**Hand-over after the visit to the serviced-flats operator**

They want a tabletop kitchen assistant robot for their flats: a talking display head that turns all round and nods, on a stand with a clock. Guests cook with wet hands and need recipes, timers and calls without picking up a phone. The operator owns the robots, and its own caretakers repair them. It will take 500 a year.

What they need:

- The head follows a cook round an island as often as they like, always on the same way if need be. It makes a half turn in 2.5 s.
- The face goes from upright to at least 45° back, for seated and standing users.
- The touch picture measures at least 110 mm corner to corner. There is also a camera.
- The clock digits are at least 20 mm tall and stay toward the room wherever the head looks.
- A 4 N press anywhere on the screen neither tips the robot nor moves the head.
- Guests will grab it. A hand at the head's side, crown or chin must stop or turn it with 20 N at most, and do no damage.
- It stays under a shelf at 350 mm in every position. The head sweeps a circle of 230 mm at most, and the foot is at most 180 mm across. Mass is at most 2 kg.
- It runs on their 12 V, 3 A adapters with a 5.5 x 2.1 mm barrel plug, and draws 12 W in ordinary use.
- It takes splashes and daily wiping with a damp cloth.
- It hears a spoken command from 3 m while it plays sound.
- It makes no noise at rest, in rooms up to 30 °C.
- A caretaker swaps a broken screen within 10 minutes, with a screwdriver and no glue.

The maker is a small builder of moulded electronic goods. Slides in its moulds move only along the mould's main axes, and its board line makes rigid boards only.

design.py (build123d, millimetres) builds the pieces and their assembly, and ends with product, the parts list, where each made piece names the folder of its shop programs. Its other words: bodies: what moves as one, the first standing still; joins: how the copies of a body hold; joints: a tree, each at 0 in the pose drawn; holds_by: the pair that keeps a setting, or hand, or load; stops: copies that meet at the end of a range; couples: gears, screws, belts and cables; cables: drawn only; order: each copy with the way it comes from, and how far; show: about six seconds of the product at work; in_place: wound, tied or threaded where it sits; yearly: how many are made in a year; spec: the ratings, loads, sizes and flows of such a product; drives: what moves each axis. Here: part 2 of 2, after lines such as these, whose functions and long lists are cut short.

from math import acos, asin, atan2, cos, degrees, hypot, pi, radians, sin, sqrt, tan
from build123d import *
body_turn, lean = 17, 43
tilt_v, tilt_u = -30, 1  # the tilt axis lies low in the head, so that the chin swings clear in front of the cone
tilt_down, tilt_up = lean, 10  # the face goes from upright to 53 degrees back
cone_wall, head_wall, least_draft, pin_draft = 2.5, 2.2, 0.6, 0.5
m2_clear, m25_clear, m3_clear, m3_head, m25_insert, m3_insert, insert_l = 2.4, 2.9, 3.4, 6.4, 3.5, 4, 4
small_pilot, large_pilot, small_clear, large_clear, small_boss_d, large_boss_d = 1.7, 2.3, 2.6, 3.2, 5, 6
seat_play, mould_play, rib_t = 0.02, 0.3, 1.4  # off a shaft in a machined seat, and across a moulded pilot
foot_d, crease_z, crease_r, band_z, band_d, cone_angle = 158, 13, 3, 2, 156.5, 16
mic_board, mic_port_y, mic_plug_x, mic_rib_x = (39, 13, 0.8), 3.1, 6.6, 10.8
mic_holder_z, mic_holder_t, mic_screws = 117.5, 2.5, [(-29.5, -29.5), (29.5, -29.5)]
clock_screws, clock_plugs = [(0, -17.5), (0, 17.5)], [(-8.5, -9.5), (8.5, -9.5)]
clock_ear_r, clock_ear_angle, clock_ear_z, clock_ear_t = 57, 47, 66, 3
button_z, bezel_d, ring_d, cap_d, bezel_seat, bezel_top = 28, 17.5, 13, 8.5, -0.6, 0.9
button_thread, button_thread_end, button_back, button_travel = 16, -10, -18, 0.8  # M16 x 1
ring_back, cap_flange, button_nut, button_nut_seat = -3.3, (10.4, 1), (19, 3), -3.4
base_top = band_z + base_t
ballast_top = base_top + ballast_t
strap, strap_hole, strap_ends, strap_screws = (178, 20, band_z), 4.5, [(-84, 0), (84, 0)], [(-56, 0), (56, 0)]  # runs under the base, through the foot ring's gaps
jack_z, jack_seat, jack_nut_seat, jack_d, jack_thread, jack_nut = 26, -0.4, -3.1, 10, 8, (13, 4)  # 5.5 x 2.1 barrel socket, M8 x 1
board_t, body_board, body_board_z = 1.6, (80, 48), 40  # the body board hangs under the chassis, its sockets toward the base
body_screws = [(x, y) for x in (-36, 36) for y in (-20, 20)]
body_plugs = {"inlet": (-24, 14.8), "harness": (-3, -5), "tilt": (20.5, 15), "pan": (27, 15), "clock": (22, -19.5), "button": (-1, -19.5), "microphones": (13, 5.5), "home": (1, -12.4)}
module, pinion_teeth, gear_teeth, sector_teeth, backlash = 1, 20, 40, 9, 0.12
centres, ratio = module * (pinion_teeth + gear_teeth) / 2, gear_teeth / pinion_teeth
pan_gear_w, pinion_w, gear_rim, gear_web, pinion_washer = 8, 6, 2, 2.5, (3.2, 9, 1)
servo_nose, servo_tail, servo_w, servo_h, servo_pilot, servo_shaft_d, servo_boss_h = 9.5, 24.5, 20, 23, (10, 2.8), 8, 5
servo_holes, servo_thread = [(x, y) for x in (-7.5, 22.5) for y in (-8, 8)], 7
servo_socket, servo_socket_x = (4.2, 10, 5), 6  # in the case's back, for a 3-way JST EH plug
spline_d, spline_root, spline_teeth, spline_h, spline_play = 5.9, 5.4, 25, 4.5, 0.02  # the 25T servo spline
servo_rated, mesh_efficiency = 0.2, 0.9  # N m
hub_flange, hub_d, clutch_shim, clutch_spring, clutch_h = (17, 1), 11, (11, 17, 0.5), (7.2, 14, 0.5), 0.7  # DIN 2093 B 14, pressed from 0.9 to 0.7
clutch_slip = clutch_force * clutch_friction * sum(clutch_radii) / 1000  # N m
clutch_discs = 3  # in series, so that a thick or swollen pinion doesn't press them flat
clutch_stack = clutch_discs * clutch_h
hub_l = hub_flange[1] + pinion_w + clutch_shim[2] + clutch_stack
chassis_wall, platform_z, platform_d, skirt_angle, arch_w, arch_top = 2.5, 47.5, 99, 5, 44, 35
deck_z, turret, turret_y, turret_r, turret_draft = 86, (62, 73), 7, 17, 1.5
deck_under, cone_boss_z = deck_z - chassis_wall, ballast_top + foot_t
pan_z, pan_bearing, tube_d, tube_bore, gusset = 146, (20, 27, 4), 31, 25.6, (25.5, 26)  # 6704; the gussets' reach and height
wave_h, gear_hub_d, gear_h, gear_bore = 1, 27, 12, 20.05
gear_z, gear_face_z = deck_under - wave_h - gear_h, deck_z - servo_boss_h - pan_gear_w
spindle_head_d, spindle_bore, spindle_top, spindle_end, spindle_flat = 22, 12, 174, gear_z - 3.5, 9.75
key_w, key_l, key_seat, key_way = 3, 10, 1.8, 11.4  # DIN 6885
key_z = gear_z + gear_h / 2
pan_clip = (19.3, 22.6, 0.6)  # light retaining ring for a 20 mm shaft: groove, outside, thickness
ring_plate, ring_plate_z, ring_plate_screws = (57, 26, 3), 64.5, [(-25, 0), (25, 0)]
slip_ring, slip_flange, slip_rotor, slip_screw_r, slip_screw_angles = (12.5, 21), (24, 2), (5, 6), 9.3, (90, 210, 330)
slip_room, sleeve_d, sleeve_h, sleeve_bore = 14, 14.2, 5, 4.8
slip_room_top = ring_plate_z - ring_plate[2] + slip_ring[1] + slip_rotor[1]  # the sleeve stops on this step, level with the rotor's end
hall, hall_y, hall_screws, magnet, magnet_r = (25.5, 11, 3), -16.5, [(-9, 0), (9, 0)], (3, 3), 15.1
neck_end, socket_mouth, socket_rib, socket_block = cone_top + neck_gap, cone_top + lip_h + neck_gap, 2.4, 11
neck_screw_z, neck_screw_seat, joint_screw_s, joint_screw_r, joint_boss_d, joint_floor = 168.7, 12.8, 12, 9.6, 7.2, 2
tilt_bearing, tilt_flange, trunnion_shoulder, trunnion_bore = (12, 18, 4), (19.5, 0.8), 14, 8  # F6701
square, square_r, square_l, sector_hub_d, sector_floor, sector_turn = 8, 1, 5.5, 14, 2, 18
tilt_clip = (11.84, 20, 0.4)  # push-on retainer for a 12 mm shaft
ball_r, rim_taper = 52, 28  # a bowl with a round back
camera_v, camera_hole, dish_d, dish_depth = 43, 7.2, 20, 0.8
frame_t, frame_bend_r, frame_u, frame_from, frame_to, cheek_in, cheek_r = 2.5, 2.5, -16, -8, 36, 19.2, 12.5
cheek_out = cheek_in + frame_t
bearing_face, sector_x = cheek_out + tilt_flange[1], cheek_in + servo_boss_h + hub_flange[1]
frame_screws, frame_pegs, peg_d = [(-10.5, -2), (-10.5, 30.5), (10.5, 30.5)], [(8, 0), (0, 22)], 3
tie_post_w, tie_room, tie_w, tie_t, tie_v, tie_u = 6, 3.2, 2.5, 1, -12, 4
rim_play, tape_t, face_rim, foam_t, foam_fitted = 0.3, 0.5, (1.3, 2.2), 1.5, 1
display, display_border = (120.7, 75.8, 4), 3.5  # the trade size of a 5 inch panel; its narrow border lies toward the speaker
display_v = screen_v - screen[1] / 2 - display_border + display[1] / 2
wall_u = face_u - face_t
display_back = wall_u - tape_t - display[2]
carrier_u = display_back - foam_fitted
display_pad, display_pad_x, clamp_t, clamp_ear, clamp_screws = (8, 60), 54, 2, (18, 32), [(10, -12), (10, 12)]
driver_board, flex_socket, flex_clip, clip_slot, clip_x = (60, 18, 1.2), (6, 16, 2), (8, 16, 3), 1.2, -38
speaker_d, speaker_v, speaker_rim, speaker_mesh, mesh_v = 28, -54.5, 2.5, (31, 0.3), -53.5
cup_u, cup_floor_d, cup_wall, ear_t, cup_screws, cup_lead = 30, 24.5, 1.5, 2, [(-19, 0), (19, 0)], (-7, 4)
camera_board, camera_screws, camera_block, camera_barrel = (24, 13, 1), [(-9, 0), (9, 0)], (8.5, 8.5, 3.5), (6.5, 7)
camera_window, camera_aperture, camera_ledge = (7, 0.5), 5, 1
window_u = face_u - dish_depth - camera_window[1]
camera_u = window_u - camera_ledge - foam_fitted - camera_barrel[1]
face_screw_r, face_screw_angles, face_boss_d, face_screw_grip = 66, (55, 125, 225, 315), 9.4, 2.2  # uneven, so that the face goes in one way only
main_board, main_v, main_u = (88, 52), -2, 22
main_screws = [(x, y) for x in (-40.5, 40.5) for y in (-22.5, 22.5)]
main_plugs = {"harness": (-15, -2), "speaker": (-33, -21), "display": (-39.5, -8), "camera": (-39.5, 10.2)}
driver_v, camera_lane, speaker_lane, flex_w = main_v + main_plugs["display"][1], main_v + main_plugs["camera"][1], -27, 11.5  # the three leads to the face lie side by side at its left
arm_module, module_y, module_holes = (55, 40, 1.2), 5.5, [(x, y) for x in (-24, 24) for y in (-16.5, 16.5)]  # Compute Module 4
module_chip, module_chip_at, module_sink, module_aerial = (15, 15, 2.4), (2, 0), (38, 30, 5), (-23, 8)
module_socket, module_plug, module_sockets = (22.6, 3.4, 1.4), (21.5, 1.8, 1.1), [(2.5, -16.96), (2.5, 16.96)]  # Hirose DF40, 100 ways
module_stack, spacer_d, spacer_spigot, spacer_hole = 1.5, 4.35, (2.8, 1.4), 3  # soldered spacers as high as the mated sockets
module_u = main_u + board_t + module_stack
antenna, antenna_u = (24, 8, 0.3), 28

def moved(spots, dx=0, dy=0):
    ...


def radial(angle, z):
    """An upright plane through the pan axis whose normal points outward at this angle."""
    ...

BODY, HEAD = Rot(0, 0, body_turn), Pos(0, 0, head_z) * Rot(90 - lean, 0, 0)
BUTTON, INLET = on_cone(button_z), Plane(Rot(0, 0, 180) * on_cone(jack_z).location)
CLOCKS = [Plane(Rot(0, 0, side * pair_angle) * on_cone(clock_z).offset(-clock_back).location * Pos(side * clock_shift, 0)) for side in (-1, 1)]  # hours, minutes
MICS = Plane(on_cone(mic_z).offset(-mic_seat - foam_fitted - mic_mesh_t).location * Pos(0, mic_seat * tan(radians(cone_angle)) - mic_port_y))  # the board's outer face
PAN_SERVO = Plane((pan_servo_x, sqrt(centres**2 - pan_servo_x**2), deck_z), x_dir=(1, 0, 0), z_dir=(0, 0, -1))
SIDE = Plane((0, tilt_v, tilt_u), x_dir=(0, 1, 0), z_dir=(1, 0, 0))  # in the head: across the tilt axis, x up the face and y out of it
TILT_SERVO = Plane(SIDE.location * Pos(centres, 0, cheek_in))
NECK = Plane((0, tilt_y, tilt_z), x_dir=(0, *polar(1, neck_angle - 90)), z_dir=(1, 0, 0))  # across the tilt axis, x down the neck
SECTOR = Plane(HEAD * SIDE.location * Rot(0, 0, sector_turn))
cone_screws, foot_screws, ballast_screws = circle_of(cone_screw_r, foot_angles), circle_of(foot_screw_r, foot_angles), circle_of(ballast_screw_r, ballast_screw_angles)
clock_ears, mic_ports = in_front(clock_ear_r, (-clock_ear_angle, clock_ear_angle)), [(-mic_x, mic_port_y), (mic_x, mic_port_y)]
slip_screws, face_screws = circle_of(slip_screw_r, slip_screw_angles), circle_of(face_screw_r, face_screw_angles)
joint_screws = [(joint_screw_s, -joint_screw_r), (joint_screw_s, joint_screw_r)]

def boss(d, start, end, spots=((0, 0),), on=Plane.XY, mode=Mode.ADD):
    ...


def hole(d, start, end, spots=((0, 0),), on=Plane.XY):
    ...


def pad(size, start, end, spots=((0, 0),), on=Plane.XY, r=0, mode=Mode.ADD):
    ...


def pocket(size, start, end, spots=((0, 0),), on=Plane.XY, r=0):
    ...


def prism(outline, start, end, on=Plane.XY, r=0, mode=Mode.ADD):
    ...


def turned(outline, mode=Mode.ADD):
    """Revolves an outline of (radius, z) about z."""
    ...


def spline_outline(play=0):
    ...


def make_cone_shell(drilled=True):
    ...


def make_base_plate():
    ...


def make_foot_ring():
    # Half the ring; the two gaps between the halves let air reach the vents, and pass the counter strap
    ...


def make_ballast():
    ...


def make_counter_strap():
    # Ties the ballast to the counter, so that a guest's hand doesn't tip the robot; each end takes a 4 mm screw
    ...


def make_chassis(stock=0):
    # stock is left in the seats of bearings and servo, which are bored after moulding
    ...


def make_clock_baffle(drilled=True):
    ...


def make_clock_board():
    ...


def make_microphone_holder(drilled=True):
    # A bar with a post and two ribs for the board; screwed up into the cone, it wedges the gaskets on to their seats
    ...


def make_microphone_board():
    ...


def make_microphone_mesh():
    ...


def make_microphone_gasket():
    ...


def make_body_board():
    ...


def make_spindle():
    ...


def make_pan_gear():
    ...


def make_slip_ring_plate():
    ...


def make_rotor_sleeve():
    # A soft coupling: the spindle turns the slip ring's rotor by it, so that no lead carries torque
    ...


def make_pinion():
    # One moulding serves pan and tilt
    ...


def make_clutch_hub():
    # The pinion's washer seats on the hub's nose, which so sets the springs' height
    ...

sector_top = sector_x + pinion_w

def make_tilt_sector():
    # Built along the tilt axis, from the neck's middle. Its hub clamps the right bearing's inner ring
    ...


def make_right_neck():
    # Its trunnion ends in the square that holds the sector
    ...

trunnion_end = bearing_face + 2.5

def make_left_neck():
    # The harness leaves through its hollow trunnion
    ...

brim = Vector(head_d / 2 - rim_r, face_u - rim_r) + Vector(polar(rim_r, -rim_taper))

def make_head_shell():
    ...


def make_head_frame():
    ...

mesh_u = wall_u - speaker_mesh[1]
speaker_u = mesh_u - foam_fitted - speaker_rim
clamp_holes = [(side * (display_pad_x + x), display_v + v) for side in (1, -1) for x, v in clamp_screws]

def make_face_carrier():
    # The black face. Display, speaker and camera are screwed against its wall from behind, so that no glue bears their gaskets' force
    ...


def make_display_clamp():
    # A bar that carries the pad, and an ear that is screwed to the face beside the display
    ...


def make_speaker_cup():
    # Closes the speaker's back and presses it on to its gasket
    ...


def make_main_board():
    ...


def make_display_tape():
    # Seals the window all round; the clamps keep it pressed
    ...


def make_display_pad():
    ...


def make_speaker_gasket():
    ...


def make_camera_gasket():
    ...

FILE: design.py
def make_speaker_mesh():
    # Water-repellent cloth behind the grille
    with BuildPart() as part:
        boss(speaker_mesh[0], 0, speaker_mesh[1])
    return part.part


# Bought units, to their outside sizes
def make_servo_case():
    with BuildPart() as part:
        pad((servo_nose + servo_tail, servo_w), -servo_h, 0, [((servo_tail - servo_nose) / 2, 0)], r=2)
        boss(servo_pilot[0] - seat_play, 0, servo_pilot[1])
        hole(servo_shaft_d + 0.05, -5, servo_pilot[1])
        pocket(servo_socket, -servo_h, servo_socket[2] - servo_h, [(servo_socket_x, 0)])
        hole(2, -servo_thread, 0, servo_holes)
        hole(2, -servo_h, servo_thread - servo_h, servo_holes)
    return part.part


def make_servo_output():
    with BuildPart() as part:
        boss(servo_shaft_d, -4.9, servo_boss_h)
        prism(spline_outline(), servo_boss_h, servo_boss_h + spline_h)
        hole(3, 2, servo_boss_h + spline_h)
    return part.part


def inner_ring(bore, outside, width):
    with BuildPart() as part:
        boss(bore + (outside - bore) * 0.35, 0, width)
        hole(bore, 0, width)
    return part.part


def outer_ring(bore, outside, width, flange=None):
    """The outer ring with its balls and shields, which lie a little below the faces."""
    with BuildPart() as part:
        boss(outside, 0, width)
        if flange:
            boss(flange[0], 0, flange[1])
        hole(bore + (outside - bore) * 0.35 + 0.06, 0, width)
        for z in (0, width - 0.3):
            hole(bore + (outside - bore) * 0.68, z, z + 0.3)
    return part.part


def circlip(groove, outside, thickness):
    with BuildPart() as part:
        boss(outside, 0, thickness)
        hole(groove, 0, thickness)
        pocket((outside, groove / 6), 0, thickness, [(-outside / 2, 0)])
    return part.part


def washer(bore, outside, thickness):
    with BuildPart() as part:
        boss(outside, 0, thickness)
        hole(bore, 0, thickness)
    return part.part


def make_tilt_retainer():
    # Dished, so that it bears on the bearing's inner ring only
    inside, outside, t = tilt_clip[0] / 2, tilt_clip[1] / 2, tilt_clip[2]
    with BuildPart() as part:
        turned([(inside, 0), (inside + 1, 0), (outside, 0.6), (outside, 0.6 + t), (inside + 1, t), (inside, t)])
    return part.part


def make_clutch_spring():
    inside, outside, t = clutch_spring[0] / 2, clutch_spring[1] / 2, clutch_spring[2]
    with BuildPart() as part:
        turned([(outside, 0), (outside, t), (inside, clutch_h), (inside, clutch_h - t)])
    return part.part


def make_key():
    with BuildPart() as part:
        with BuildSketch():
            SlotOverall(key_l, key_w, rotation=90)
        extrude(amount=key_w)
    return part.part


def pan_head_screw(d, length, head, height, tapping=False):
    tip, point = (0.1 * d, 0.8 * d) if tapping else (0.38 * d, 0.12 * d)
    with BuildPart() as part:
        turned([(0, -length), (tip, -length), (d / 2, point - length), (d / 2, 0), (head / 2, 0), (head / 2, height / 2), (head * 0.32, height), (0, height)])
        for size in ((head / 2, d / 4), (d / 4, head / 2)):
            pocket(size, height * 0.4, height)
    return part.part


def make_ballast_screw(length=8):
    with BuildPart() as part:
        turned([(0, -length), (1.2, -length), (1.5, 0.3 - length), (1.5, -1.86), (3.36, 0), (0, 0)])
        with BuildSketch():
            RegularPolygon(1, 6, major_radius=False)
        extrude(amount=-1.3, mode=Mode.SUBTRACT)
    return part.part


def make_insert(d):
    with BuildPart() as part:
        boss(d + 1, -insert_l, 0)
        hole(d, -insert_l, 0)
    return part.part


def make_power_socket():
    with BuildPart() as part:
        turned([(0, -13), (3.25, -13), (3.25, -8), (4, -8), (4, 0), (5, 0), (5, 2), (2.85, 2), (2.85, -9), (1, -9), (1, 1), (0, 1)])
    return part.part


def nut(d, across, height):
    with BuildPart() as part:
        with BuildSketch():
            RegularPolygon(across / 2, 6, major_radius=False)
            Circle(d / 2, mode=Mode.SUBTRACT)
        extrude(amount=height)
    return part.part


def make_button_body():
    r, floor = button_thread / 2, ring_back - cap_flange[1] - button_travel
    with BuildPart() as part:
        turned([(0, button_back), (r - 1, button_back), (r - 1, button_thread_end), (r, button_thread_end), (r, bezel_seat), (bezel_d / 2, bezel_seat), (bezel_d / 2, bezel_top - 0.6), (bezel_d / 2 - 0.6, bezel_top),
                (ring_d / 2, bezel_top), (ring_d / 2, ring_back), (cap_flange[0] / 2 + 0.1, ring_back), (cap_flange[0] / 2 + 0.1, floor), (0, floor)])
    return part.part


def make_light_ring():
    r, top = ring_d / 2, bezel_top - 0.1
    with BuildPart() as part:
        turned([(r - 0.3, top), (r, top - 0.3), (r, ring_back), (cap_d / 2 + 0.1, ring_back), (cap_d / 2 + 0.1, top)])
    return part.part


def make_button_cap():
    r, top = cap_d / 2, bezel_top - 0.1
    with BuildPart() as part:
        turned([(0, top), (r - 0.3, top), (r, top - 0.3), (r, ring_back), (cap_flange[0] / 2, ring_back), (cap_flange[0] / 2, ring_back - cap_flange[1]), (0, ring_back - cap_flange[1])])
    return part.part


def make_slip_ring_stator():
    with BuildPart() as part:
        boss(slip_flange[0], -slip_flange[1], 0)
        boss(slip_ring[0], 0, slip_ring[1])
        hole(slip_rotor[0] + 0.06, slip_ring[1] - 4, slip_ring[1])
        hole(m2_clear, -slip_flange[1], 0, slip_screws)
    return part.part


def make_slip_ring_rotor():
    with BuildPart() as part:
        boss(slip_rotor[0], slip_ring[1] - 3.9, slip_ring[1] + slip_rotor[1])
    return part.part


def make_hall_switch():
    with BuildPart() as part:
        pad(hall, 0, hall[2], r=1)
        hole(m2_clear, 0, hall[2], hall_screws)
    return part.part


def make_magnet():
    with BuildPart() as part:
        boss(magnet[0], 0, magnet[1])
        chamfer(part.edges().filter_by(GeomType.CIRCLE), 0.15)
    return part.part


def make_cable_tie():
    inside, middle = (tie_post_w, frame_t + tie_room), [(0, (tie_room - frame_t) / 2)]
    with BuildPart() as part:
        pad((inside[0] + 2 * tie_t, inside[1] + 2 * tie_t), -tie_w / 2, tie_w / 2, middle, r=1.5)
        pad((4, 3), -2, 2, [(0, -frame_t - 1.5)], r=0.5)
        pocket(inside, -2, 2, middle)
    return part.part


def make_display():
    with BuildPart() as part:
        pad(display, 0, display[2], r=1)
        pad(driver_board, -driver_board[2], 0, [(0, driver_v - display_v)], r=1)
        pad(flex_socket, -driver_board[2] - flex_socket[2], -driver_board[2], [((flex_socket[0] - driver_board[0]) / 2, driver_v - display_v)])
    return part.part


def make_flex_clip():
    with BuildPart() as part:
        pad(flex_clip, -flex_clip[2], 0, r=1)
        pocket(flex_clip, -(flex_clip[2] + clip_slot) / 2, (clip_slot - flex_clip[2]) / 2, [(0, 1.5)])
        pad((flex_clip[0] - 2, 1), -(flex_clip[2] + clip_slot) / 2, 0.2 - flex_clip[2] / 2, [(0, flex_clip[1] / 2 - 0.5)])
    return part.part


def make_camera():
    barrel_d, front = camera_barrel
    with BuildPart() as part:
        pad(camera_board, -camera_board[2], 0, r=1)
        pad(camera_block, 0, camera_block[2])
        boss(barrel_d, 0, front)
        hole(3, front - 0.4, front)
        hole(small_clear, -camera_board[2], 0, camera_screws)
    return part.part


def make_speaker():
    r = speaker_d / 2
    with BuildPart() as part:
        turned([(0, -4), (8, -4), (8, -1.5), (r - 2.5, 0), (r, 0), (r, speaker_rim), (r - 2, speaker_rim), (4, 0.8), (2.5, 1.5), (0, 1.7)])
    return part.part


def window(d, thickness):
    with BuildPart() as part:
        boss(d, 0, thickness)
    return part.part


def make_module_socket():
    with BuildPart() as part:
        pad(module_socket, 0, module_socket[2])
        pocket(module_plug, module_stack - module_plug[2] - 0.1, module_socket[2])
    return part.part


def make_module_spacer():
    with BuildPart() as part:
        boss(spacer_d, 0, module_stack)
        boss(spacer_spigot[0], -spacer_spigot[1], 0)
        hole(2, -spacer_spigot[1], module_stack)
    return part.part


def make_arm_module():
    # Processor, radio can and U.FL socket on the front, two plugs on the back
    t = arm_module[2]
    with BuildPart() as part:
        pad(arm_module, 0, t, r=3)
        pad(module_plug, -module_plug[2], 0, module_sockets)
        pad(module_chip, t, t + module_chip[2], [module_chip_at])
        pad((11, 13), t, t + 1.6, [(-16, -3)])
        boss(2, t, t + 1.25, [module_aerial])
        hole(2.5, 0, t, module_holes)
    return part.part


def make_module_sink():
    with BuildPart() as part:
        pad(module_sink, 0, module_sink[2])
        pocket((2, module_sink[1]), 1.2, module_sink[2], [(3 * (k - 5.5), 0) for k in range(12)])
    return part.part


def make_antenna():
    # A flexible strip, bent to the inside of the crown
    length, width, t = antenna
    r = brim.X - (brim.Y - antenna_u) * tan(radians(rim_taper)) - head_wall / cos(radians(rim_taper))
    arc = degrees(length / r)
    with BuildPart() as part:
        with BuildSketch(Plane.XZ.rotated((0, 0, 90 - arc / 2))):
            with Locations(Pos(r, antenna_u) * Rot(0, 0, -rim_taper)):
                Rectangle(t, width, align=(Align.MAX, Align.CENTER))
        revolve(axis=Axis.Z, revolution_arc=arc)
    return part.part


def places(link, plane, z, spots=((0, 0),), down=False):
    """Where copies stand on a plane of a link; down turns them over."""
    return [link * plane.location * Pos(x, y, z) * Rot(180 * down, 0, 0) for x, y in spots]


def at(link, plane, z=0, spot=(0, 0), down=False):
    return places(link, plane, z, [spot], down)[0]


XY, WORLD, TURNED = Plane.XY, Location(), Rot(0, 0, 180)
SIDES = [HEAD * SIDE.location, HEAD * SIDE.location * Rot(180, 0, 0)]  # along the tilt axis, to the right and to the left
pinion_angle = degrees(atan2(PAN_SERVO.origin.Y, PAN_SERVO.origin.X))  # where the pan pinion stands on the body
PAN_OUTPUT = at(BODY, PAN_SERVO) * Rot(0, 0, 180 / pinion_teeth - pinion_angle - ratio * (pinion_angle + body_turn))
TILT_OUTPUT = at(HEAD, TILT_SERVO) * Rot(0, 0, 180 / pinion_teeth - ratio * sector_turn)
OUTPUTS = [PAN_OUTPUT, TILT_OUTPUT]
HUBS, PINIONS, WASHERS = [[output * Pos(0, 0, servo_boss_h + z) for output in OUTPUTS] for z in (0, hub_flange[1], hub_l)]
AT_BODY, AT_MICS, AT_BUTTON, AT_INLET = at(BODY, XY, body_board_z) * Rot(0, 180, 0), at(BODY, MICS) * Rot(0, 180, 0), at(BODY, BUTTON), at(BODY, INLET)
AT_SLIP, AT_HALL = at(BODY, XY, ring_plate_z - ring_plate[2]), at(BODY, XY, ring_plate_z, (0, hall_y))
AT_PADS = [at(HEAD, XY, carrier_u, (side * display_pad_x, display_v)) * Rot(0, 0, 90 - 90 * side) for side in (1, -1)]
AT_MAIN, AT_MODULE = at(HEAD, XY, main_u, (0, main_v)), at(HEAD, XY, module_u + arm_module[2], (0, main_v + module_y))
AT_TIE = at(HEAD, Plane((-cheek_out, tie_v, tie_u), x_dir=(0, 0, -1), z_dir=(0, 1, 0)))
TILT_BEARINGS = [side * Pos(0, 0, bearing_face) * Rot(180, 0, 0) for side in SIDES]
pan_bearing_zs, rotor_z = (pan_z - pan_bearing[2], deck_under), ring_plate_z - ring_plate[2] + slip_ring[1]

if __name__ == "__main__":
    board_screw, frame_screw, servo_screw = pan_head_screw(2.2, 6.5, 4.2, 1.83, True), pan_head_screw(2.9, 9.5, 5.5, 2.41, True), pan_head_screw(2, 8, 4, 1.6)
    short_screw, neck_screw, face_screw, pinion_screw = pan_head_screw(2, 6, 4, 1.6), pan_head_screw(2.5, 6, 5, 2.1), pan_head_screw(3, 6, 5.6, 2.4), pan_head_screw(3, 10, 5.6, 2.4)
    long_screw, servo_case, servo_output = pan_head_screw(2.2, 9.5, 4.2, 1.83, True), make_servo_case(), make_servo_output()
    assembly = Compound(children=[
        BODY * make_base_plate(),  # Base plate-1
        BODY * make_cone_shell(),  # Cone shell-1
        *[place * make_foot_ring() for place in (BODY, BODY * TURNED)],  # Foot ring
        at(BODY, XY, base_top) * make_ballast(),  # Ballast-1
        BODY * make_counter_strap(),  # Counter strap-1
        BODY * make_chassis(),  # Chassis-1
        AT_INLET * Pos(0, 0, jack_seat) * make_power_socket(),  # Power socket-1
        AT_INLET * Pos(0, 0, jack_nut_seat - jack_nut[1]) * nut(jack_thread, *jack_nut),  # Socket nut-1
        AT_BODY * make_body_board(),  # Body board-1
        *[at(BODY, plane, -board_t) * make_clock_board() for plane in CLOCKS],  # Clock board
        BODY * make_clock_baffle(),  # Clock baffle-1
        BODY * make_microphone_holder(),  # Microphone holder-1
        AT_MICS * make_microphone_board(),  # Microphone board-1
        *[place * make_microphone_gasket() for place in places(BODY, MICS, foam_fitted - foam_t, mic_ports)],  # Microphone gasket
        *[place * make_microphone_mesh() for place in places(BODY, MICS, foam_fitted, mic_ports)],  # Microphone mesh
        AT_BUTTON * make_button_body(),  # Button body-1
        AT_BUTTON * make_light_ring(),  # Light ring-1
        AT_BUTTON * make_button_cap(),  # Button cap-1
        AT_BUTTON * Pos(0, 0, button_nut_seat - button_nut[1]) * nut(button_thread, *button_nut),  # Button nut-1
        *[Pos(0, 0, z) * outer_ring(*pan_bearing) for z in pan_bearing_zs],  # Pan bearing outer ring
        *[Pos(0, 0, z) * inner_ring(*pan_bearing) for z in pan_bearing_zs],  # Pan bearing inner ring
        WORLD * make_spindle(),  # Spindle-1
        Pos(0, 0, gear_z + gear_h) * washer(20.3, 24, wave_h),  # Wave spring-1
        at(WORLD, radial(0, key_z), pan_bearing[0] / 2 - key_seat) * make_key(),  # Key-1
        Pos(0, 0, gear_z) * make_pan_gear(),  # Pan gear-1
        Pos(0, -magnet_r, gear_face_z) * make_magnet(),  # Home magnet-1
        Pos(0, 0, gear_z - pan_clip[2]) * circlip(*pan_clip),  # Spindle circlip-1
        AT_SLIP * make_slip_ring_plate(),  # Slip ring plate-1
        AT_SLIP * make_slip_ring_stator(),  # Slip ring stator-1
        AT_SLIP * make_slip_ring_rotor(),  # Slip ring rotor-1
        Pos(0, 0, slip_room_top - sleeve_h) * make_rotor_sleeve(),  # Rotor sleeve-1
        AT_HALL * make_hall_switch(),  # Hall switch-1
        *[place * servo_case for place in (at(BODY, PAN_SERVO), at(HEAD, TILT_SERVO))],  # Servo case
        *[place * servo_output for place in OUTPUTS],  # Servo output
        *[place * make_clutch_hub() for place in HUBS],  # Clutch hub
        PINIONS[0] * make_pinion(),  # Pinion-1
        PINIONS[1] * make_pinion(),  # Tilt pinion-1
        *[place * Pos(0, 0, pinion_w) * washer(*clutch_shim) for place in PINIONS],  # Clutch shim
        *[at(place, XY, (k + k % 2) * clutch_h - clutch_stack, down=k % 2) * make_clutch_spring() for place in WASHERS for k in range(clutch_discs)],  # Clutch spring
        *[place * washer(*pinion_washer) for place in WASHERS],  # Pinion washer
        *[place * Pos(0, 0, pinion_washer[2]) * pinion_screw for place in WASHERS],  # Pinion screw
        WORLD * make_right_neck(),  # Right neck-1
        WORLD * make_left_neck(),  # Left neck-1
        *[place * outer_ring(*tilt_bearing, tilt_flange) for place in TILT_BEARINGS],  # Tilt bearing outer ring
        *[place * inner_ring(*tilt_bearing) for place in TILT_BEARINGS],  # Tilt bearing inner ring
        SIDES[1] * Pos(0, 0, bearing_face) * make_tilt_retainer(),  # Tilt retainer-1
        at(WORLD, SECTOR) * make_tilt_sector(),  # Tilt sector-1
        HEAD * make_head_frame(),  # Head frame-1
        AT_TIE * make_cable_tie(),  # Cable tie-1
        HEAD * make_head_shell(),  # Head shell-1
        HEAD * make_face_carrier(),  # Face carrier-1
        at(HEAD, XY, wall_u - tape_t, (0, display_v)) * make_display_tape(),  # Display tape-1
        at(HEAD, XY, display_back, (0, display_v)) * make_display(),  # Touch display-1
        *[place * make_display_pad() for place in AT_PADS],  # Display pad
        *[place * Pos(0, 0, -clamp_t) * make_display_clamp() for place in AT_PADS],  # Display clamp
        *[at(HEAD, XY, display_back, (clip_x, v)) * make_flex_clip() for v in (camera_lane, driver_v, speaker_lane)],  # Lead clip
        at(HEAD, XY, camera_u, (0, camera_v)) * make_camera(),  # Camera-1
        at(HEAD, XY, camera_u + camera_barrel[1], (0, camera_v)) * make_camera_gasket(),  # Camera gasket-1
        at(HEAD, XY, window_u, (0, camera_v)) * window(*camera_window),  # Camera window-1
        at(HEAD, XY, 0, (0, speaker_v)) * make_speaker_cup(),  # Speaker cup-1
        at(HEAD, XY, speaker_u, (0, speaker_v)) * make_speaker(),  # Speaker-1
        at(HEAD, XY, mesh_u - foam_t, (0, speaker_v)) * make_speaker_gasket(),  # Speaker gasket-1
        at(HEAD, XY, mesh_u, (0, mesh_v)) * make_speaker_mesh(),  # Speaker mesh-1
        AT_MAIN * make_main_board(),  # Main board-1
        *[place * make_module_socket() for place in places(AT_MAIN, XY, board_t, moved(module_sockets, dy=module_y))],  # Module socket
        *[place * make_module_spacer() for place in places(AT_MAIN, XY, board_t, moved(module_holes, dy=module_y))],  # Module spacer
        AT_MODULE * Pos(0, 0, -arm_module[2]) * make_arm_module(),  # ARM module-1
        AT_MODULE * Pos(*module_chip_at, module_chip[2]) * make_module_sink(),  # Module sink-1
        HEAD * make_antenna(),  # Antenna-1
        *[place * make_insert(2.5) for place in places(AT_MAIN, XY, 0, main_screws)],  # Board insert
        *[place * make_insert(3) for place in places(HEAD, XY, carrier_u, face_screws, True)],  # Face insert
        *[place * frame_screw for place in places(BODY, XY, ballast_top, cone_screws, True)],  # Cone screw
        *[place * make_ballast_screw() for place in places(BODY, XY, band_z, ballast_screws, True)],  # Ballast screw
        *[place * make_ballast_screw(10) for place in places(BODY, XY, 0, strap_screws, True)],  # Strap screw
        *[place * pan_head_screw(2.9, 13, 5.5, 2.41, True) for place in places(BODY, XY, base_top, foot_screws, True)],  # Chassis screw
        *[place * board_screw for place in places(AT_BODY, XY, board_t, body_screws)],  # Body board screw
        *[place * board_screw for plane in CLOCKS for place in places(BODY, plane, -board_t, clock_screws, True)],  # Clock screw
        *[place * long_screw for place in places(BODY, XY, clock_ear_z - clock_ear_t, clock_ears, True)],  # Baffle screw
        at(BODY, MICS) * board_screw,  # Microphone screw-1
        *[place * long_screw for place in places(BODY, XY, mic_holder_z - mic_holder_t, mic_screws, True)],  # Holder screw
        *[place * frame_screw for place in places(AT_SLIP, XY, 0, ring_plate_screws, True)],  # Plate screw
        *[place * short_screw for place in places(AT_SLIP, XY, -slip_flange[1], slip_screws, True)],  # Slip ring screw
        *[place * short_screw for place in places(AT_HALL, XY, hall[2], hall_screws)],  # Hall screw
        *[place * servo_screw for place in places(BODY, PAN_SERVO, chassis_wall, servo_holes)],  # Pan servo screw
        *[place * servo_screw for place in places(HEAD, TILT_SERVO, frame_t, servo_holes)],  # Tilt servo screw
        *[at(WORLD, radial(angle, neck_screw_z), neck_screw_seat) * neck_screw for angle in (0, 180)],  # Neck screw
        *[place * board_screw for place in places(WORLD, NECK, -joint_floor, joint_screws, True)],  # Joint screw
        at(WORLD, SECTOR, sector_top) * frame_screw,  # Sector screw-1
        *[place * frame_screw for place in places(HEAD, XY, frame_u + frame_t, frame_screws)],  # Shell screw
        *[place * neck_screw for place in places(AT_MAIN, XY, board_t, main_screws)],  # Main board screw
        *[place * pan_head_screw(2, 4, 4, 1.6) for place in places(AT_MODULE, XY, 0, module_holes)],  # Module screw
        *[place * board_screw for place in places(HEAD, XY, camera_u - camera_board[2], moved(camera_screws, dy=camera_v), True)],  # Camera screw
        *[place * board_screw for place in places(HEAD, XY, carrier_u - clamp_t, clamp_holes, True)],  # Clamp screw
        *[place * board_screw for place in places(HEAD, XY, carrier_u - ear_t, moved(cup_screws, dy=speaker_v), True)],  # Cup screw
        *[place * face_screw for place in places(HEAD, XY, carrier_u - face_screw_grip, face_screws, True)],  # Face screw
    ])


def made(names, material, finish):
    """Several names share the first one's shape and tool."""
    names = names.split(", ")
    return {name: {"folder": names[0].lower().replace(" ", "_"), "material": material, "finish": finish} for name in names}


def bought(names, what, **more):
    return {name: {"bought": what, **more} for name in names.split(", ")}


def tapped(d, pitch, spots, start, end, male=False):
    return [{"male": male, "d": d, "pitch": pitch, "from": [x, y, start], "to": [x, y, end]} for x, y in spots]


def copies(name, count):
    return [f"{name}-{k + 1}" for k in range(count)]


def point(link, spot=(0, 0, 0)):
    return [round(v, 3) for v in (link * Pos(*spot)).position]


def heading(link, way=(0, 0, 1), length=1):
    return [round(v, 5) for v in ((link * Pos(*way)).position - link.position).normalized() * length]


def put(what, link=WORLD, way=(0, 0, 1), travel=15):
    """A step of assembly: these copies come from that way of the link."""
    return {"put": what.split(", ") if isinstance(what, str) else what, "from": heading(link, way), "travel": travel}


def from_below(what):
    """A step of assembly inside the chassis."""
    return put(what, way=DOWN, travel=deck_z)


def from_body_board(plug):
    """The start of a lead, in its socket under the body board."""
    return "body", AT_BODY, ((*body_plugs[plug], board_t + 4), UP)


def drive(peak):
    """A joint's ratings, from the most that its pinion passes on."""
    return {"rated": round(servo_rated * ratio * mesh_efficiency, 2), "peak": round(peak * ratio * mesh_efficiency, 2), "brake": False}


def clutch(k, pinion):
    """What sits on this servo's spline, in the order that it goes on."""
    return [f"Clutch hub-{k}", pinion, f"Clutch shim-{k}", *copies("Clutch spring", k * clutch_discs)[-clutch_discs:], f"Pinion washer-{k}", f"Pinion screw-{k}"]


def group(name, first, *steps):
    return {"group": name, "steps": [{"put": first.split(", ")}, *steps]}


def cable(d, finish, *stretches):
    """Each stretch: a body, its frame, then the points of the way with their headings."""
    return {"d": d, "finish": finish, "through": [[body, point(link, spot), heading(link, way)] for body, link, *spots in stretches for spot, way in spots]}


def lead(d, colours, across, *stretches, layer=0, onto=None):
    """Wires that lie side by side along one way, in the order of their pins; across is the line of their first plug, and layer their row in a bundle.
    onto is the step from pin to pin in their last plug, to which they twist over the end of their way."""
    colours, through = colours.split(), cable(d, "", *stretches)["through"]
    side, last, rows = Vector(heading(stretches[0][1], across)), Vector(through[0][2]), []
    for _, spot, way in through:
        side, last = side - (last + Vector(way)) * side.dot(Vector(way)) / (1 + last.dot(Vector(way))), Vector(way)
        rows.append([Vector(spot) + last.cross(side) * layer * (d + 0.1), side * (d + 0.1)])
    if onto:
        pins = Vector(heading(stretches[-1][1], onto, hypot(*onto)))
        rows[-2][1] = rows[-2][1].rotate(Axis((0, 0, 0), through[-2][2]), side.get_signed_angle(pins, last) / 2)
        rows[-1] = [Vector(through[-1][1]), pins]
    return [{"d": d, "finish": f"{colour} rubber", "through": [[body, list(middle + step * (k - (len(colours) - 1) / 2)), way] for (body, _, way), (middle, step) in zip(through, rows)]}
            for k, colour in enumerate(colours)]


def stator_lead(colours, layer, onto, *way):
    """Three of the slip ring's fixed wires, on their way round the body board's back edge."""
    return lead(slip_wire, colours, RIGHT, ("body", AT_SLIP, ((0, 0, -slip_flange[1]), DOWN)), ("body", BODY, ((0, 10, 48), BACK), ((0, 24, 46), (0, 1, -0.4)), ((0, 31, 35), DOWN)), *way, layer=layer, onto=onto)

def rotor_lead(colours, layer, onto, *way):
    """Three of its turning wires: up the spindle and the neck, out through the left trunnion and on to the tie."""
    return lead(slip_wire, colours, RIGHT, ("neck", WORLD, ((0, 0, rotor_z + slip_rotor[1]), UP), ((0, 0, socket_mouth), UP), ((0, -2, spindle_top), (0, -0.4, 1))),
                ("neck", NECK.location, ((joint_screw_s, 0, 0), LEFT), ((0, 0, -11), DOWN)),
                ("head", HEAD, ((-trunnion_end, tilt_v, tilt_u), LEFT), ((-31, tilt_v + 6, tilt_u + 1), BACK), ((-cheek_out - tie_room / 2, tie_v - tie_w, tie_u), BACK), ((-cheek_out - tie_room / 2, tie_v + tie_w, tie_u), BACK)),
                *way, layer=layer, onto=onto)


def service_loop(v, plug):
    """One edge of a flex on its way from a clip on the display to its socket on the main board. The loop is all its slack: enough to plug it with the face open by 50 degrees."""
    low = main_u + board_t + 0.8
    return ((clip_x - 4, v, clip_u), LEFT), ((-50, v, 33.6), (-1, 0, -0.2)), ((-57, v, 32.4), LEFT), ((-61, v, 28.4), DOWN), ((-57, v, low), RIGHT), ((main_plugs[plug][0] - 3, v, low), RIGHT)


UP, DOWN, RIGHT, LEFT, BACK, FRONT = (0, 0, 1), (0, 0, -1), (1, 0, 0), (-1, 0, 0), (0, 1, 0), (0, -1, 0)
AT_CLOCKS, clip_u, mic_plug_z, slip_wire = [at(BODY, plane, -board_t) for plane in CLOCKS], display_back - flex_clip[2] / 2, mic_board[2] + 4, 0.9
neck_pins, servo_pins, clock_pins, mic_pins, home_pins = (2, 0, 0), (0, 2.5, 0), (1.25, 0, 0), (0, 1, 0), (1, 0, 0)  # from pin 1 to pin 2 of the JST PH, EH, GH and SH plugs
neck_wires = [("red red black", -1, -3), ("black white green", 0, 3)]  # pins 1 to 3 and 4 to 6: their row in the bundle, and their place in both plugs
mic_gaskets, mic_meshes = copies("Microphone gasket", 2), copies("Microphone mesh", 2)
pan_clutch, tilt_clutch = clutch(1, "Pinion-1"), clutch(2, "Tilt pinion-1")
servo_name = "bus servo 12 V 34 x 20 x 23, 250:1 metal gears, 12-bit magnetic encoder, multi-turn, 0.2 N m rated, 0.9 N m stall, 65 rpm, 25T spline"
button_name = "panel push button 16 mm, momentary, with amber ring LED 3 V 5 mA and lead, 3.5 N, 0.8 travel, with return spring"
slip_ring_name = "capsule slip ring 12.5 mm with flange, 12 ways of 2 A, gold contacts, for USB 2.0, with leads"
pan_bearing_name, tilt_bearing_name = "ball bearing 6704 ZZ 20 x 27 x 4", "flanged ball bearing F6701 ZZ 12 x 18 x 4"

product = {
    "name": "Tabletop kitchen assistant robot",
    "yearly": 500,
    "pieces": {
        **made("Base plate", "ABS", "light grey plastic"),
        **made("Cone shell", "PC", "white plastic"),
        **made("Foot ring", "rubber EPDM", "dark grey rubber"),
        **made("Ballast", "mild steel S235", "zinc steel"),
        **made("Counter strap", "stainless steel 304", "stainless steel"),
        **made("Chassis", "PBT-GF30", "grey plastic"),
        **made("Clock baffle", "ABS", "white plastic"),
        **made("Microphone holder", "ABS", "grey plastic"),
        **made("Spindle", "aluminium 6061-T6", "aluminium"),
        **made("Pan gear", "acetal (POM)", "white plastic"),
        **made("Pinion, Tilt pinion", "PA6", "black plastic"),
        **made("Slip ring plate", "aluminium 5052-H32", "aluminium"),
        **made("Rotor sleeve", "TPU", "black rubber"),
        **made("Clutch hub", "stainless steel 303", "stainless steel"),
        **made("Tilt sector", "acetal (POM)", "white plastic"),
        **made("Right neck", "PC-ABS", "white plastic"),
        **made("Left neck", "PC-ABS", "white plastic"),
        **made("Head frame", "aluminium 5052-H32", "aluminium"),
        **made("Head shell", "PC-ABS", "white plastic"),
        **made("Face carrier", "PC-ABS", "black plastic"),
        **made("Display clamp", "aluminium 6061-T6", "aluminium"),
        **made("Speaker cup", "ABS", "black plastic"),
        **made("Display tape", "foam", "black foam"),
        **made("Display pad", "foam", "black foam"),
        **made("Speaker gasket", "foam", "black foam"),
        **made("Speaker mesh", "fabric", "black fabric"),
        **made("Camera gasket", "foam", "black foam"),
        **made("Microphone gasket", "foam", "black foam"),
        **made("Microphone mesh", "fabric", "black fabric"),
        **made("Body board", "FR4", "green plastic"),
        **made("Clock board", "FR4", "green plastic"),
        **made("Main board", "FR4", "green plastic"),
        **made("Microphone board", "FR4", "green plastic"),
        **bought("Servo case", servo_name, finish="black plastic", grams=23, threads=tapped(2, 0.4, servo_holes, 0, -servo_thread) + tapped(2, 0.4, servo_holes, -servo_h, servo_thread - servo_h)),
        **bought("Servo output", servo_name, finish="steel", material="steel", grams=4, threads=tapped(3, 0.5, [(0, 0)], servo_boss_h + spline_h, 2)),
        **bought("Pan bearing outer ring", pan_bearing_name, finish="steel", material="bearing steel 100Cr6", grams=3.8),
        **bought("Pan bearing inner ring", pan_bearing_name, finish="steel", material="bearing steel 100Cr6", grams=2.1),
        **bought("Tilt bearing outer ring", tilt_bearing_name, finish="steel", material="bearing steel 100Cr6", grams=2.3),
        **bought("Tilt bearing inner ring", tilt_bearing_name, finish="steel", material="bearing steel 100Cr6", grams=1.1),
        **bought("Wave spring", "wave spring washer 20.3 x 24, free height 2, 12 N at the fitted height of 1", finish="steel", material="spring steel", grams=0.4, flexible=True),
        **bought("Spindle circlip", "light retaining ring for a 20 mm shaft, 0.6 thick", finish="blackened steel", material="spring steel", flexible=True),
        **bought("Tilt retainer", "push-on retainer for a 12 mm shaft, 20 x 0.4", finish="blackened steel", material="spring steel", flexible=True),
        **bought("Clutch spring", "disc spring DIN 2093 B 14, 14 x 7.2 x 0.5, free height 0.9, 210 N at the fitted height of 0.7", finish="blackened steel", material="spring steel", flexible=True),
        **bought("Clutch shim", "shim ring DIN 988 11 x 17 x 0.5", finish="steel", material="steel"),
        **bought("Key", "parallel key DIN 6885 A 3 x 3 x 10", finish="steel", material="steel C45"),
        **bought("Slip ring stator", slip_ring_name, finish="black plastic", grams=7),
        **bought("Slip ring rotor", slip_ring_name, finish="black plastic", grams=0.4),
        **bought("Hall switch", "flange-mount Hall switch 25.5 x 11 x 3, 3.3 V 5 mA, open drain, with three-wire lead", finish="black plastic", grams=2),
        **bought("Home magnet", "MAGNET 3x3"),
        **bought("Cable tie", "cable tie 2.5 x 100", finish="black plastic", material="PA6", flexible=True),
        **bought("Power socket", "JACK 5.5x2.1"),
        **bought("Socket nut", "ISO4035 M8x1"),
        **bought("Button body", button_name, finish="aluminium", grams=7, threads=tapped(button_thread, 1, [(0, 0)], bezel_seat, button_thread_end, male=True)),
        **bought("Light ring", button_name, finish="#ffb070 plastic", grams=0.3),
        **bought("Button cap", button_name, finish="#5a2a18 plastic", grams=0.4),
        **bought("Button nut", "panel nut M16 x 1, 19 across flats, 3 thick", finish="steel", material="brass", threads=tapped(button_thread, 1, [(0, 0)], 0, button_nut[1])),
        **bought("Touch display", "5 inch 800 x 480 LCD 120.7 x 75.8 with capacitive touch and MIPI DSI driver board, 3.3 V 1.2 W", finish="#2c2e38 plastic", grams=85),
        **bought("Camera", "5 MP camera module, MIPI CSI on a 22-way flex, 3.3 V 0.3 W", finish="black plastic", grams=3),
        **bought("Speaker", "speaker 28 mm, 4 ohm 3 W", finish="black plastic", grams=12),
        **bought("ARM module", "Raspberry Pi Compute Module 4 CM4101008, 55 x 40, with eMMC, Wi-Fi and U.FL socket, 5 V 4 W", finish="green plastic", grams=13),
        **bought("Module socket", "board-to-board socket Hirose DF40C-100DS-0.4V, 1.5 mated height", finish="black plastic", grams=0.2),
        **bought("Module spacer", "SMT spacer M2 x 1.5, Wurth 9774015243", finish="steel", material="steel", threads=tapped(2, 0.4, [(0, 0)], module_stack, -spacer_spigot[1])),
        **bought("Module sink", "self-adhesive heat sink 38 x 30 x 5, black anodised", finish="black paint", material="aluminium"),
        **bought("Lead clip", "self-adhesive flat cable clip 16 x 8 x 3", finish="white plastic", material="PA6"),
        **bought("Camera window", "coated glass window 7 x 0.5", finish="clear", material="glass", grams=0.05),
        **bought("Antenna", "adhesive flex antenna 2.4 GHz, 24 x 8, with U.FL lead", finish="black plastic", grams=0.5),
        **bought("Board insert", "INSERT M2.5x4"),
        **bought("Face insert", "INSERT M3x4"),
        **bought("Pinion washer", "heavy washer DIN 7349 M3, 3.2 x 9 x 1", finish="zinc steel", material="steel"),
        **bought("Ballast screw", "ISO10642 M3x8"),
        **bought("Strap screw", "ISO10642 M3x10"),
        **bought("Pinion screw", "ISO7045 M3x10"),
        **bought("Face screw", "ISO7045 M3x6"),
        **bought("Neck screw, Main board screw", "ISO7045 M2.5x6"),
        **bought("Pan servo screw, Tilt servo screw", "ISO7045 M2x8"),
        **bought("Slip ring screw, Hall screw", "ISO7045 M2x6"),
        **bought("Module screw", "ISO7045 M2x4"),
        **bought("Chassis screw", "TAPPING 2.9x13"),
        **bought("Cone screw, Plate screw, Sector screw, Shell screw", "TAPPING 2.9x9.5"),
        **bought("Baffle screw, Holder screw", "TAPPING 2.2x9.5"),
        **bought("Body board screw, Clock screw, Microphone screw, Joint screw, Camera screw, Clamp screw, Cup screw", "TAPPING 2.2x6.5"),
    },
    "bodies": {
        "body": ["Base plate-1"],
        "button": ["Button cap-1"],
        "pan pinion": ["Servo output-1", *pan_clutch],
        "neck": ["Spindle-1", "Wave spring-1", "Key-1", "Pan gear-1", "Home magnet-1", "Spindle circlip-1", *copies("Pan bearing inner ring", 2), "Slip ring rotor-1", "Rotor sleeve-1",
                 "Right neck-1", "Left neck-1", *copies("Neck screw", 2), *copies("Joint screw", 2), *copies("Tilt bearing inner ring", 2), "Tilt retainer-1", "Tilt sector-1", "Sector screw-1"],
        "tilt pinion": ["Servo output-2", *tilt_clutch],
        "head": ["Head frame-1", "Head shell-1", *copies("Tilt bearing outer ring", 2), "Servo case-2", *copies("Tilt servo screw", 4), "Cable tie-1", *copies("Shell screw", 3), "Antenna-1",
                 "Face carrier-1", *copies("Face insert", 4), *copies("Face screw", 4), "Display tape-1", "Touch display-1", *copies("Display pad", 2), *copies("Display clamp", 2), *copies("Clamp screw", 4), *copies("Lead clip", 3),
                 "Camera-1", "Camera gasket-1", "Camera window-1", *copies("Camera screw", 2), "Speaker-1", "Speaker cup-1", "Speaker gasket-1", "Speaker mesh-1", *copies("Cup screw", 2),
                 "Main board-1", *copies("Board insert", 4), *copies("Main board screw", 4), *copies("Module socket", 2), *copies("Module spacer", 4), "ARM module-1", "Module sink-1", *copies("Module screw", 4)],
    },
    "joins": [
        *[[half, "Base plate-1", "glue"] for half in copies("Foot ring", 2)],
        *[[part, "Main board-1", "solder"] for part in copies("Module socket", 2) + copies("Module spacer", 4)],
        *[[insert, host, "press"] for name, host in (("Board insert", "Head shell-1"), ("Face insert", "Face carrier-1")) for insert in copies(name, 4)],  # melted in
        *[[ring, "Chassis-1", "press"] for ring in copies("Pan bearing outer ring", 2)],
        *[[ring, "Head frame-1", "press"] for ring in copies("Tilt bearing outer ring", 2)],
        ["Pan bearing inner ring-1", "Spindle-1", "press"], ["Light ring-1", "Button body-1", "press"],
        ["Home magnet-1", "Pan gear-1", "press"], ["Rotor sleeve-1", "Slip ring rotor-1", "press"], ["Rotor sleeve-1", "Spindle-1", "press"],
        ["Tilt retainer-1", "Left neck-1", "clamp"], ["Cable tie-1", "Head frame-1", "tie"],
        ["Display tape-1", "Face carrier-1", "glue"], ["Touch display-1", "Display tape-1", "glue"],
        *[[soft, clamp, "glue"] for soft, clamp in zip(copies("Display pad", 2), copies("Display clamp", 2))],
        *[[clip, "Touch display-1", "glue"] for clip in copies("Lead clip", 3)],
        *[[soft, "Microphone board-1", "glue"] for soft in mic_gaskets],
        *[[mesh, soft, "glue"] for mesh, soft in zip(mic_meshes, mic_gaskets)],
        ["Speaker gasket-1", "Speaker-1", "glue"], ["Speaker mesh-1", "Face carrier-1", "glue"], ["Camera gasket-1", "Camera-1", "glue"], ["Camera window-1", "Face carrier-1", "glue"],
        ["Module sink-1", "ARM module-1", "glue"], ["Antenna-1", "Head shell-1", "glue"],
    ],
    "joints": [
        {"name": "pan", "type": "hinge", "on": "body", "moves": "neck", "at": [0, 0, pan_z], "axis": [0, 0, 1]},
        {"name": "tilt", "type": "hinge", "on": "neck", "moves": "head", "at": point(SIDES[0]), "axis": [-1, 0, 0], "range": [-tilt_down, tilt_up]},
        {"name": "pan servo", "type": "hinge", "on": "body", "moves": "pan pinion", "at": point(PAN_OUTPUT), "axis": [0, 0, 1]},
        {"name": "tilt servo", "type": "hinge", "on": "head", "moves": "tilt pinion", "at": point(TILT_OUTPUT), "axis": [-1, 0, 0]},
        {"name": "button", "type": "slide", "on": "body", "moves": "button", "at": point(AT_BUTTON), "axis": heading(AT_BUTTON, DOWN), "range": [0, button_travel], "holds_by": ["Button cap-1", "Button body-1"]},
    ],
    "stops": [{"joint": "button", "at": 0, "between": ["Button cap-1", "Light ring-1"]}, {"joint": "button", "at": button_travel, "between": ["Button cap-1", "Button body-1"]}],
    "couples": [{"follows": "pan servo", "drive": "pan", "ratio": -ratio, "between": ["Pinion-1", "Pan gear-1"]},
                {"follows": "tilt servo", "drive": "tilt", "ratio": ratio, "between": ["Tilt pinion-1", "Tilt sector-1"]}],
    # The pan turns without end. Its home magnet sits in the keyed gear, beyond the clutch: at each start, and after a slip, which the servo's load shows,
    #   the neck turns past the Hall switch, and that sets the pan servo's count right.
    # An accelerometer on the main board reads the head's own tilt, beyond the clutch: after a slip it sets the tilt servo's count right.
    # The clutches set both drives' peaks. There are no brakes: without power the head may sink until the end of its well rests on the neck.
    "drives": [{"joint": "pan", "by": ["Servo case-1", "Servo output-1"], "speed": 90, **drive(clutch_slip)},
               {"joint": "tilt", "by": ["Servo case-2", "Servo output-2"], "speed": 60, **drive(clutch_slip)}],
    # Rails: 12 V 3 A from the adapter, through the socket and the body board's 3 A fuse. Motor rail 12 V 1.8 A behind a switch and a shunt.
    #   Body board: 5 V 0.4 A (clock), 3.3 V 0.1 A (controller, button, microphones, Hall switch). Main board: 5 V 2.2 A (module, amplifier), 3.3 V 0.6 A (display, camera, tilt sensor).
    # Pan servo and tilt servo, each with its encoder: the body board's motor rail and servo bus, by a three-wire lead each; the tilt servo's takes three ways of the slip ring.
    # Button: an input of the body board, by the button lead. A long press, a stall or the watchdog opens the motor rail's switch. Hall switch: an input of the body board, by its own lead.
    # Clock: I2C of the body board, by the clock lead and a link from the hours to the minutes. Microphones: I2S of the body board, by a lead; it passes them on as USB audio.
    # Head: 12 V 1.2 A on two pairs, and USB, by six ways of the slip ring. Its three spare ways are cut short. The turning wires twist along the tilt axis, and are tied to the head frame.
    # Speaker: the main board, by a lead. Display with touch (DSI 0) and camera (CSI 1): the main board, by a flex each. Antenna: the module's U.FL socket.
    # Every lead runs pin for pin. From pin 1 on, the neck's is 12 V, 12 V, ground, ground, USB D-, USB D+; a servo's ground, 12 V, bus; the clock's 5 V, ground, SDA, SCL;
    #   the microphones' 3.3 V, ground, bit clock, word clock, data, ground; the Hall switch's 3.3 V, signal, ground.
    "cables": [
        *lead(1.8, "black red", RIGHT, from_body_board("inlet"), ("body", BODY, ((22, 26, 19), (-0.4, 1, -0.1)), ((9, 44, 18), (-0.8, 1, 0))), ("body", AT_INLET, ((0, 0, jack_seat - 13), UP))),
        *lead(1.2, "black red white", BACK, from_body_board("pan"),
              ("body", BODY, ((-24, 27, 21), (0.4, 1, 0)), ((-12, 49, 23), (0.4, 1, 0.3)), ((-9, 55, 38), UP), ((-3, 47.5, deck_z), (0, -0.1, 1)), ((-1.5, 45, 109), (0, -0.1, 1)), ((-1.5, 38, 115), FRONT)),
              ("body", at(BODY, PAN_SERVO), ((servo_socket_x, 0, 2 - servo_h), UP)), onto=servo_pins),
        *lead(1, "red black blue yellow", RIGHT, from_body_board("clock"),
              ("body", BODY, ((-19, -31, 22), (0.4, -1, 0)), ((-12, -49, 25), (0, -1, 0.3)), ((-12, -54, 40), UP), ((-11, -46, 52), (0, 1, 0.3)), ((-17, -37, 53), LEFT)), ("body", AT_CLOCKS[0], ((*clock_plugs[0], -4), UP))),
        *lead(1, "red black blue yellow", RIGHT, ("body", AT_CLOCKS[0], ((*clock_plugs[1], -4), DOWN)), ("body", BODY, ((0, -46, 55), RIGHT)), ("body", AT_CLOCKS[1], ((*clock_plugs[0], -4), UP)), onto=clock_pins),
        *lead(1, "orange white black", RIGHT, from_body_board("button"), ("body", BODY, ((0, -33, 21), FRONT)), ("body", AT_BUTTON, ((0, 0, button_back), UP))),
        *lead(0.7, "red black yellow green blue white", RIGHT, from_body_board("microphones"),
              ("body", BODY, ((-9, -4, 17), (0.6, -1, 0)), ((8, -30, 17), (0.4, -1, 0)), ((11, -49, 24), (0, -1, 0.5)), ((11, -54, 41), UP), ((10, -45, 51.5), (0, 1, 0.2)), ((9, -35, 62), UP), ((8, -33, 90), (0, 0.15, 1)),
               ((-2, -21.5, 116), (-0.3, 0, 1))), ("body", AT_MICS, ((mic_plug_x, 0, mic_plug_z), DOWN)), onto=mic_pins),
        *lead(0.9, "red blue black", BACK, ("body", AT_HALL, ((-hall[0] / 2, 0, hall[2] / 2), LEFT)),
              ("body", BODY, ((-19, -18, 60), DOWN), ((-12, -22, 45), (0.3, -1, -0.6)), ((-10, -30, 35), DOWN), ((-7, -22, 23), (0.3, 1, 0))), ("body", AT_BODY, ((*body_plugs["home"], board_t + 4), DOWN)), onto=home_pins),
        *[wire for colours, layer, pins in neck_wires for wire in
          stator_lead(colours, layer, neck_pins, ("body", BODY, ((2 - pins / 2, 16, 21), FRONT)), ("body", AT_BODY, ((body_plugs["harness"][0] + pins, body_plugs["harness"][1], board_t + 4), DOWN)))],
        *stator_lead("black red white", 1, servo_pins, ("body", BODY, ((-11, 24, 23), (-1, -0.7, 0))), ("body", AT_BODY, ((*body_plugs["tilt"], board_t + 4), DOWN))),
        *[wire for colours, layer, pins in neck_wires for wire in
          rotor_lead(colours, layer, neck_pins, ("head", HEAD, ((-29, 10, 6), BACK), ((-21, 18, 8), RIGHT), ((pins - 12, 9, 9), FRONT)), ("head", AT_MAIN, ((main_plugs["harness"][0] + pins, main_plugs["harness"][1], -5), UP)))],
        *rotor_lead("black red white", 1, servo_pins, ("head", HEAD, ((-23.5, -1, 3), BACK), ((-16, 6, tilt_u), RIGHT)), ("head", at(HEAD, TILT_SERVO), ((servo_socket_x, 0, 2 - servo_h), UP))),
        *lead(1, "black red", BACK, ("head", AT_MAIN, ((*main_plugs["speaker"], board_t + 4), UP), ((-38, main_plugs["speaker"][1], 10), LEFT), ((-45, main_plugs["speaker"][1], 6.5), (-1, 0, -0.6))),
              ("head", HEAD, ((-52, -23.5, 25.2), LEFT), ((-56.5, -24.5, 29.4), UP), ((-52, -25.5, 33.6), RIGHT), ((clip_x - 4, speaker_lane, clip_u), RIGHT), ((clip_x + 4, speaker_lane, clip_u), RIGHT),
               ((-27, -33, 34.5), (0.6, -1, -0.4)), ((-14, -46, 24.5), (1, -0.7, 0))),
              ("head", at(HEAD, XY, 0, (0, speaker_v)), ((*cup_lead, cup_u), UP), ((*cup_lead, speaker_u - 4), UP))),
        # The flexes of display and camera run along the display's back to their clips
        *[cable(0.3, "orange plastic", ("head", HEAD, ((1 - driver_board[0] / 2, driver_v + edge, display_back - driver_board[2] - 1), LEFT), *service_loop(driver_v + edge, "display"))) for edge in (-flex_w / 2, flex_w / 2)],
        *[cable(0.3, "orange plastic", ("head", HEAD, ((-edge, camera_v - camera_board[1] / 2, camera_u - 0.5), FRONT), ((-edge, camera_lane + 10, clip_u), FRONT), ((-10, camera_lane + edge, clip_u), LEFT),
                                        *service_loop(camera_lane + edge, "camera"))) for edge in (-flex_w / 2, flex_w / 2)],
        cable(1.1, "black rubber", ("head", AT_MODULE, ((module_aerial[0], module_aerial[1] + 1, 1), BACK), ((-20, 20, 3), BACK)), ("head", HEAD, ((-24, 50, 29), BACK), ((2 - antenna[0] / 2, 65.2, antenna_u), (1, 0.15, 0)))),
    ],
    # Screws that go into metal take a medium thread locker, but for the neck, face, main board, ballast and strap screws: these have a dry nylon patch, since a liquid would crack the PC-ABS or ABS round them.
    # The chassis stands on its feet until the cone is screwed to them, and the robot on the cone's rim from then on.
    # Each clutch's discs go on back to back and face to face in turn, and a tube over their rims centres them until their screw is tight.
    # The sleeve goes into the spindle first; the slip ring's rotor, wetted with alcohol, is then pushed into it.
    # The slip ring's turning wires are drawn through sleeve, spindle, neck and trunnion with their bare crimps, which then click into their two plugs.
    # The harness is plugged to the main board before that goes in; the body board is plugged from below through the open rim, and no lead goes to the base.
    # The face's three leads are clipped to the display first, and plugged while the face stands open on its left edge.
    "order": [
        {"put": ["Chassis-1"]}, from_below("Pan bearing outer ring-2, Pan bearing inner ring-2"),
        put("Servo case-1, Servo output-1", travel=65), from_below(copies("Pan servo screw", 4)),
        group("spindle", "Spindle-1", put("Rotor sleeve-1", way=DOWN, travel=30), put("Pan bearing outer ring-1, Pan bearing inner ring-1", way=DOWN, travel=85)),
        put("@spindle", travel=85), from_below("Wave spring-1"), {"put": ["Key-1"], "path": [[6, 0, 0], [0, 0, -deck_z]]},
        group("pan gear", "Pan gear-1", put("Home magnet-1", way=DOWN)),
        *map(from_below, ("@pan gear", "Spindle circlip-1", *pan_clutch)),
        group("slip ring", "Slip ring plate-1", put("Slip ring stator-1, Slip ring rotor-1", way=DOWN, travel=30), put(copies("Slip ring screw", 3), way=DOWN),
              put("Hall switch-1", travel=30), put(copies("Hall screw", 2), travel=30)),
        from_below("@slip ring"), from_below(copies("Plate screw", 2)),
        group("microphones", "Microphone holder-1", *[put(pieces, AT_MICS, DOWN) for pieces in ("Microphone board-1", "Microphone screw-1", mic_gaskets, mic_meshes)]),
        group("clock", "Clock baffle-1", *[put(board, place, DOWN) for board, place in zip(copies("Clock board", 2), AT_CLOCKS)],
              put(copies("Clock screw", 4)[:2], AT_CLOCKS[0], DOWN), put(copies("Clock screw", 4)[2:], AT_CLOCKS[1], DOWN)),
        group("cone", "Cone shell-1", put("@microphones", way=DOWN, travel=135), put(copies("Holder screw", 2), way=DOWN, travel=125),
              {"put": ["@clock"], "path": [point(BODY, (0, 4.5, -23)), point(BODY, (0, 30, 0)), [0, 0, -80]]}, put(copies("Baffle screw", 2), way=DOWN, travel=70),
              put("Button body-1, Light ring-1, Button cap-1", AT_BUTTON, travel=25), put("Button nut-1", AT_BUTTON, DOWN, 20), put("Power socket-1", AT_INLET), put("Socket nut-1", AT_INLET, DOWN)),
        put("@cone", travel=185), put(copies("Cone screw", 4), way=DOWN),
        group("neck", "Right neck-1", put("Left neck-1", way=LEFT), put(copies("Joint screw", 2), way=LEFT, travel=30)),
        group("main board", "Main board-1", put(copies("Module socket", 2), HEAD), put(copies("Module spacer", 4), HEAD), put("ARM module-1", HEAD), put(copies("Module screw", 4), HEAD), put("Module sink-1", HEAD)),
        group("shell", "Head shell-1", put(copies("Board insert", 4), HEAD, travel=30), put("Antenna-1", HEAD, (0, -1, 1), 30)),
        group("head", "Head frame-1", {"put": ["Servo case-2", "Servo output-2"], "path": [[-11, 0, 0], heading(HEAD, UP, 30)]}, put(copies("Tilt servo screw", 4), way=RIGHT),
              *[put(piece, way=RIGHT) for piece in tilt_clutch],
              put("@neck", HEAD, DOWN, 35), put("Tilt bearing outer ring-1, Tilt bearing inner ring-1", way=RIGHT), put("Tilt bearing outer ring-2, Tilt bearing inner ring-2", way=LEFT),
              put("Tilt sector-1", way=RIGHT), put("Sector screw-1", way=RIGHT), put("Tilt retainer-1", way=LEFT),
              {"put": ["@shell"], "path": [heading(HEAD, DOWN, 3), heading(NECK.location, RIGHT, 110)]}, put(copies("Shell screw", 3), HEAD, travel=70)),
        put("@head", travel=30), put("Neck screw-1", way=RIGHT), put("Neck screw-2", way=LEFT), {"put": ["Cable tie-1"], "in_place": "tied"},
        put("@main board", HEAD, travel=30), put(copies("Main board screw", 4), HEAD, travel=30),
        put("Body board-1", way=DOWN, travel=45), put(copies("Body board screw", 4), way=DOWN, travel=45),
        group("base", "Base plate-1", put("Ballast-1", travel=30), put(copies("Ballast screw", 3), way=DOWN), put(copies("Foot ring", 2), way=DOWN)),
        put("@base", way=DOWN, travel=30), put(copies("Chassis screw", 4), way=DOWN, travel=20),
        put("Counter strap-1", way=DOWN), put(copies("Strap screw", 2), way=DOWN),
        group("speaker", "Speaker cup-1", put("Speaker-1", HEAD), put("Speaker gasket-1", HEAD)),
        group("camera", "Camera-1", put("Camera gasket-1", HEAD)),
        *[group(f"clamp {k}", f"Display clamp-{k}", put(f"Display pad-{k}", HEAD)) for k in (1, 2)],
        group("face", "Face carrier-1", put("Camera window-1", HEAD),
              *[put(pieces, HEAD, DOWN) for pieces in (copies("Face insert", 4), "Speaker mesh-1", "Display tape-1", "Touch display-1", "@clamp 1", "@clamp 2", copies("Clamp screw", 4),
                                                       "@speaker", copies("Cup screw", 2), "@camera", copies("Camera screw", 2), copies("Lead clip", 3))]),
        put("@face", HEAD, travel=35), put(copies("Face screw", 4), HEAD, DOWN, 35),
    ],
    "show": [
        {"move": {"button": button_travel}, "seconds": 0.2}, {"move": {"button": 0}, "light": True, "seconds": 0.2},
        {"move": {"tilt": -tilt_down}, "seconds": 0.8}, {"move": {"pan": 360}, "seconds": 4},
        {"move": {"tilt": -15}, "seconds": 0.5}, {"move": {"tilt": -30}, "seconds": 0.3}, {"move": {"tilt": tilt_up}, "seconds": 0.7}, {"move": {"tilt": 0}, "seconds": 0.3},
    ],
    "spec": {"size": [None, None, 300], "grams": 1660, "volts": 12, "watts": 12},
}
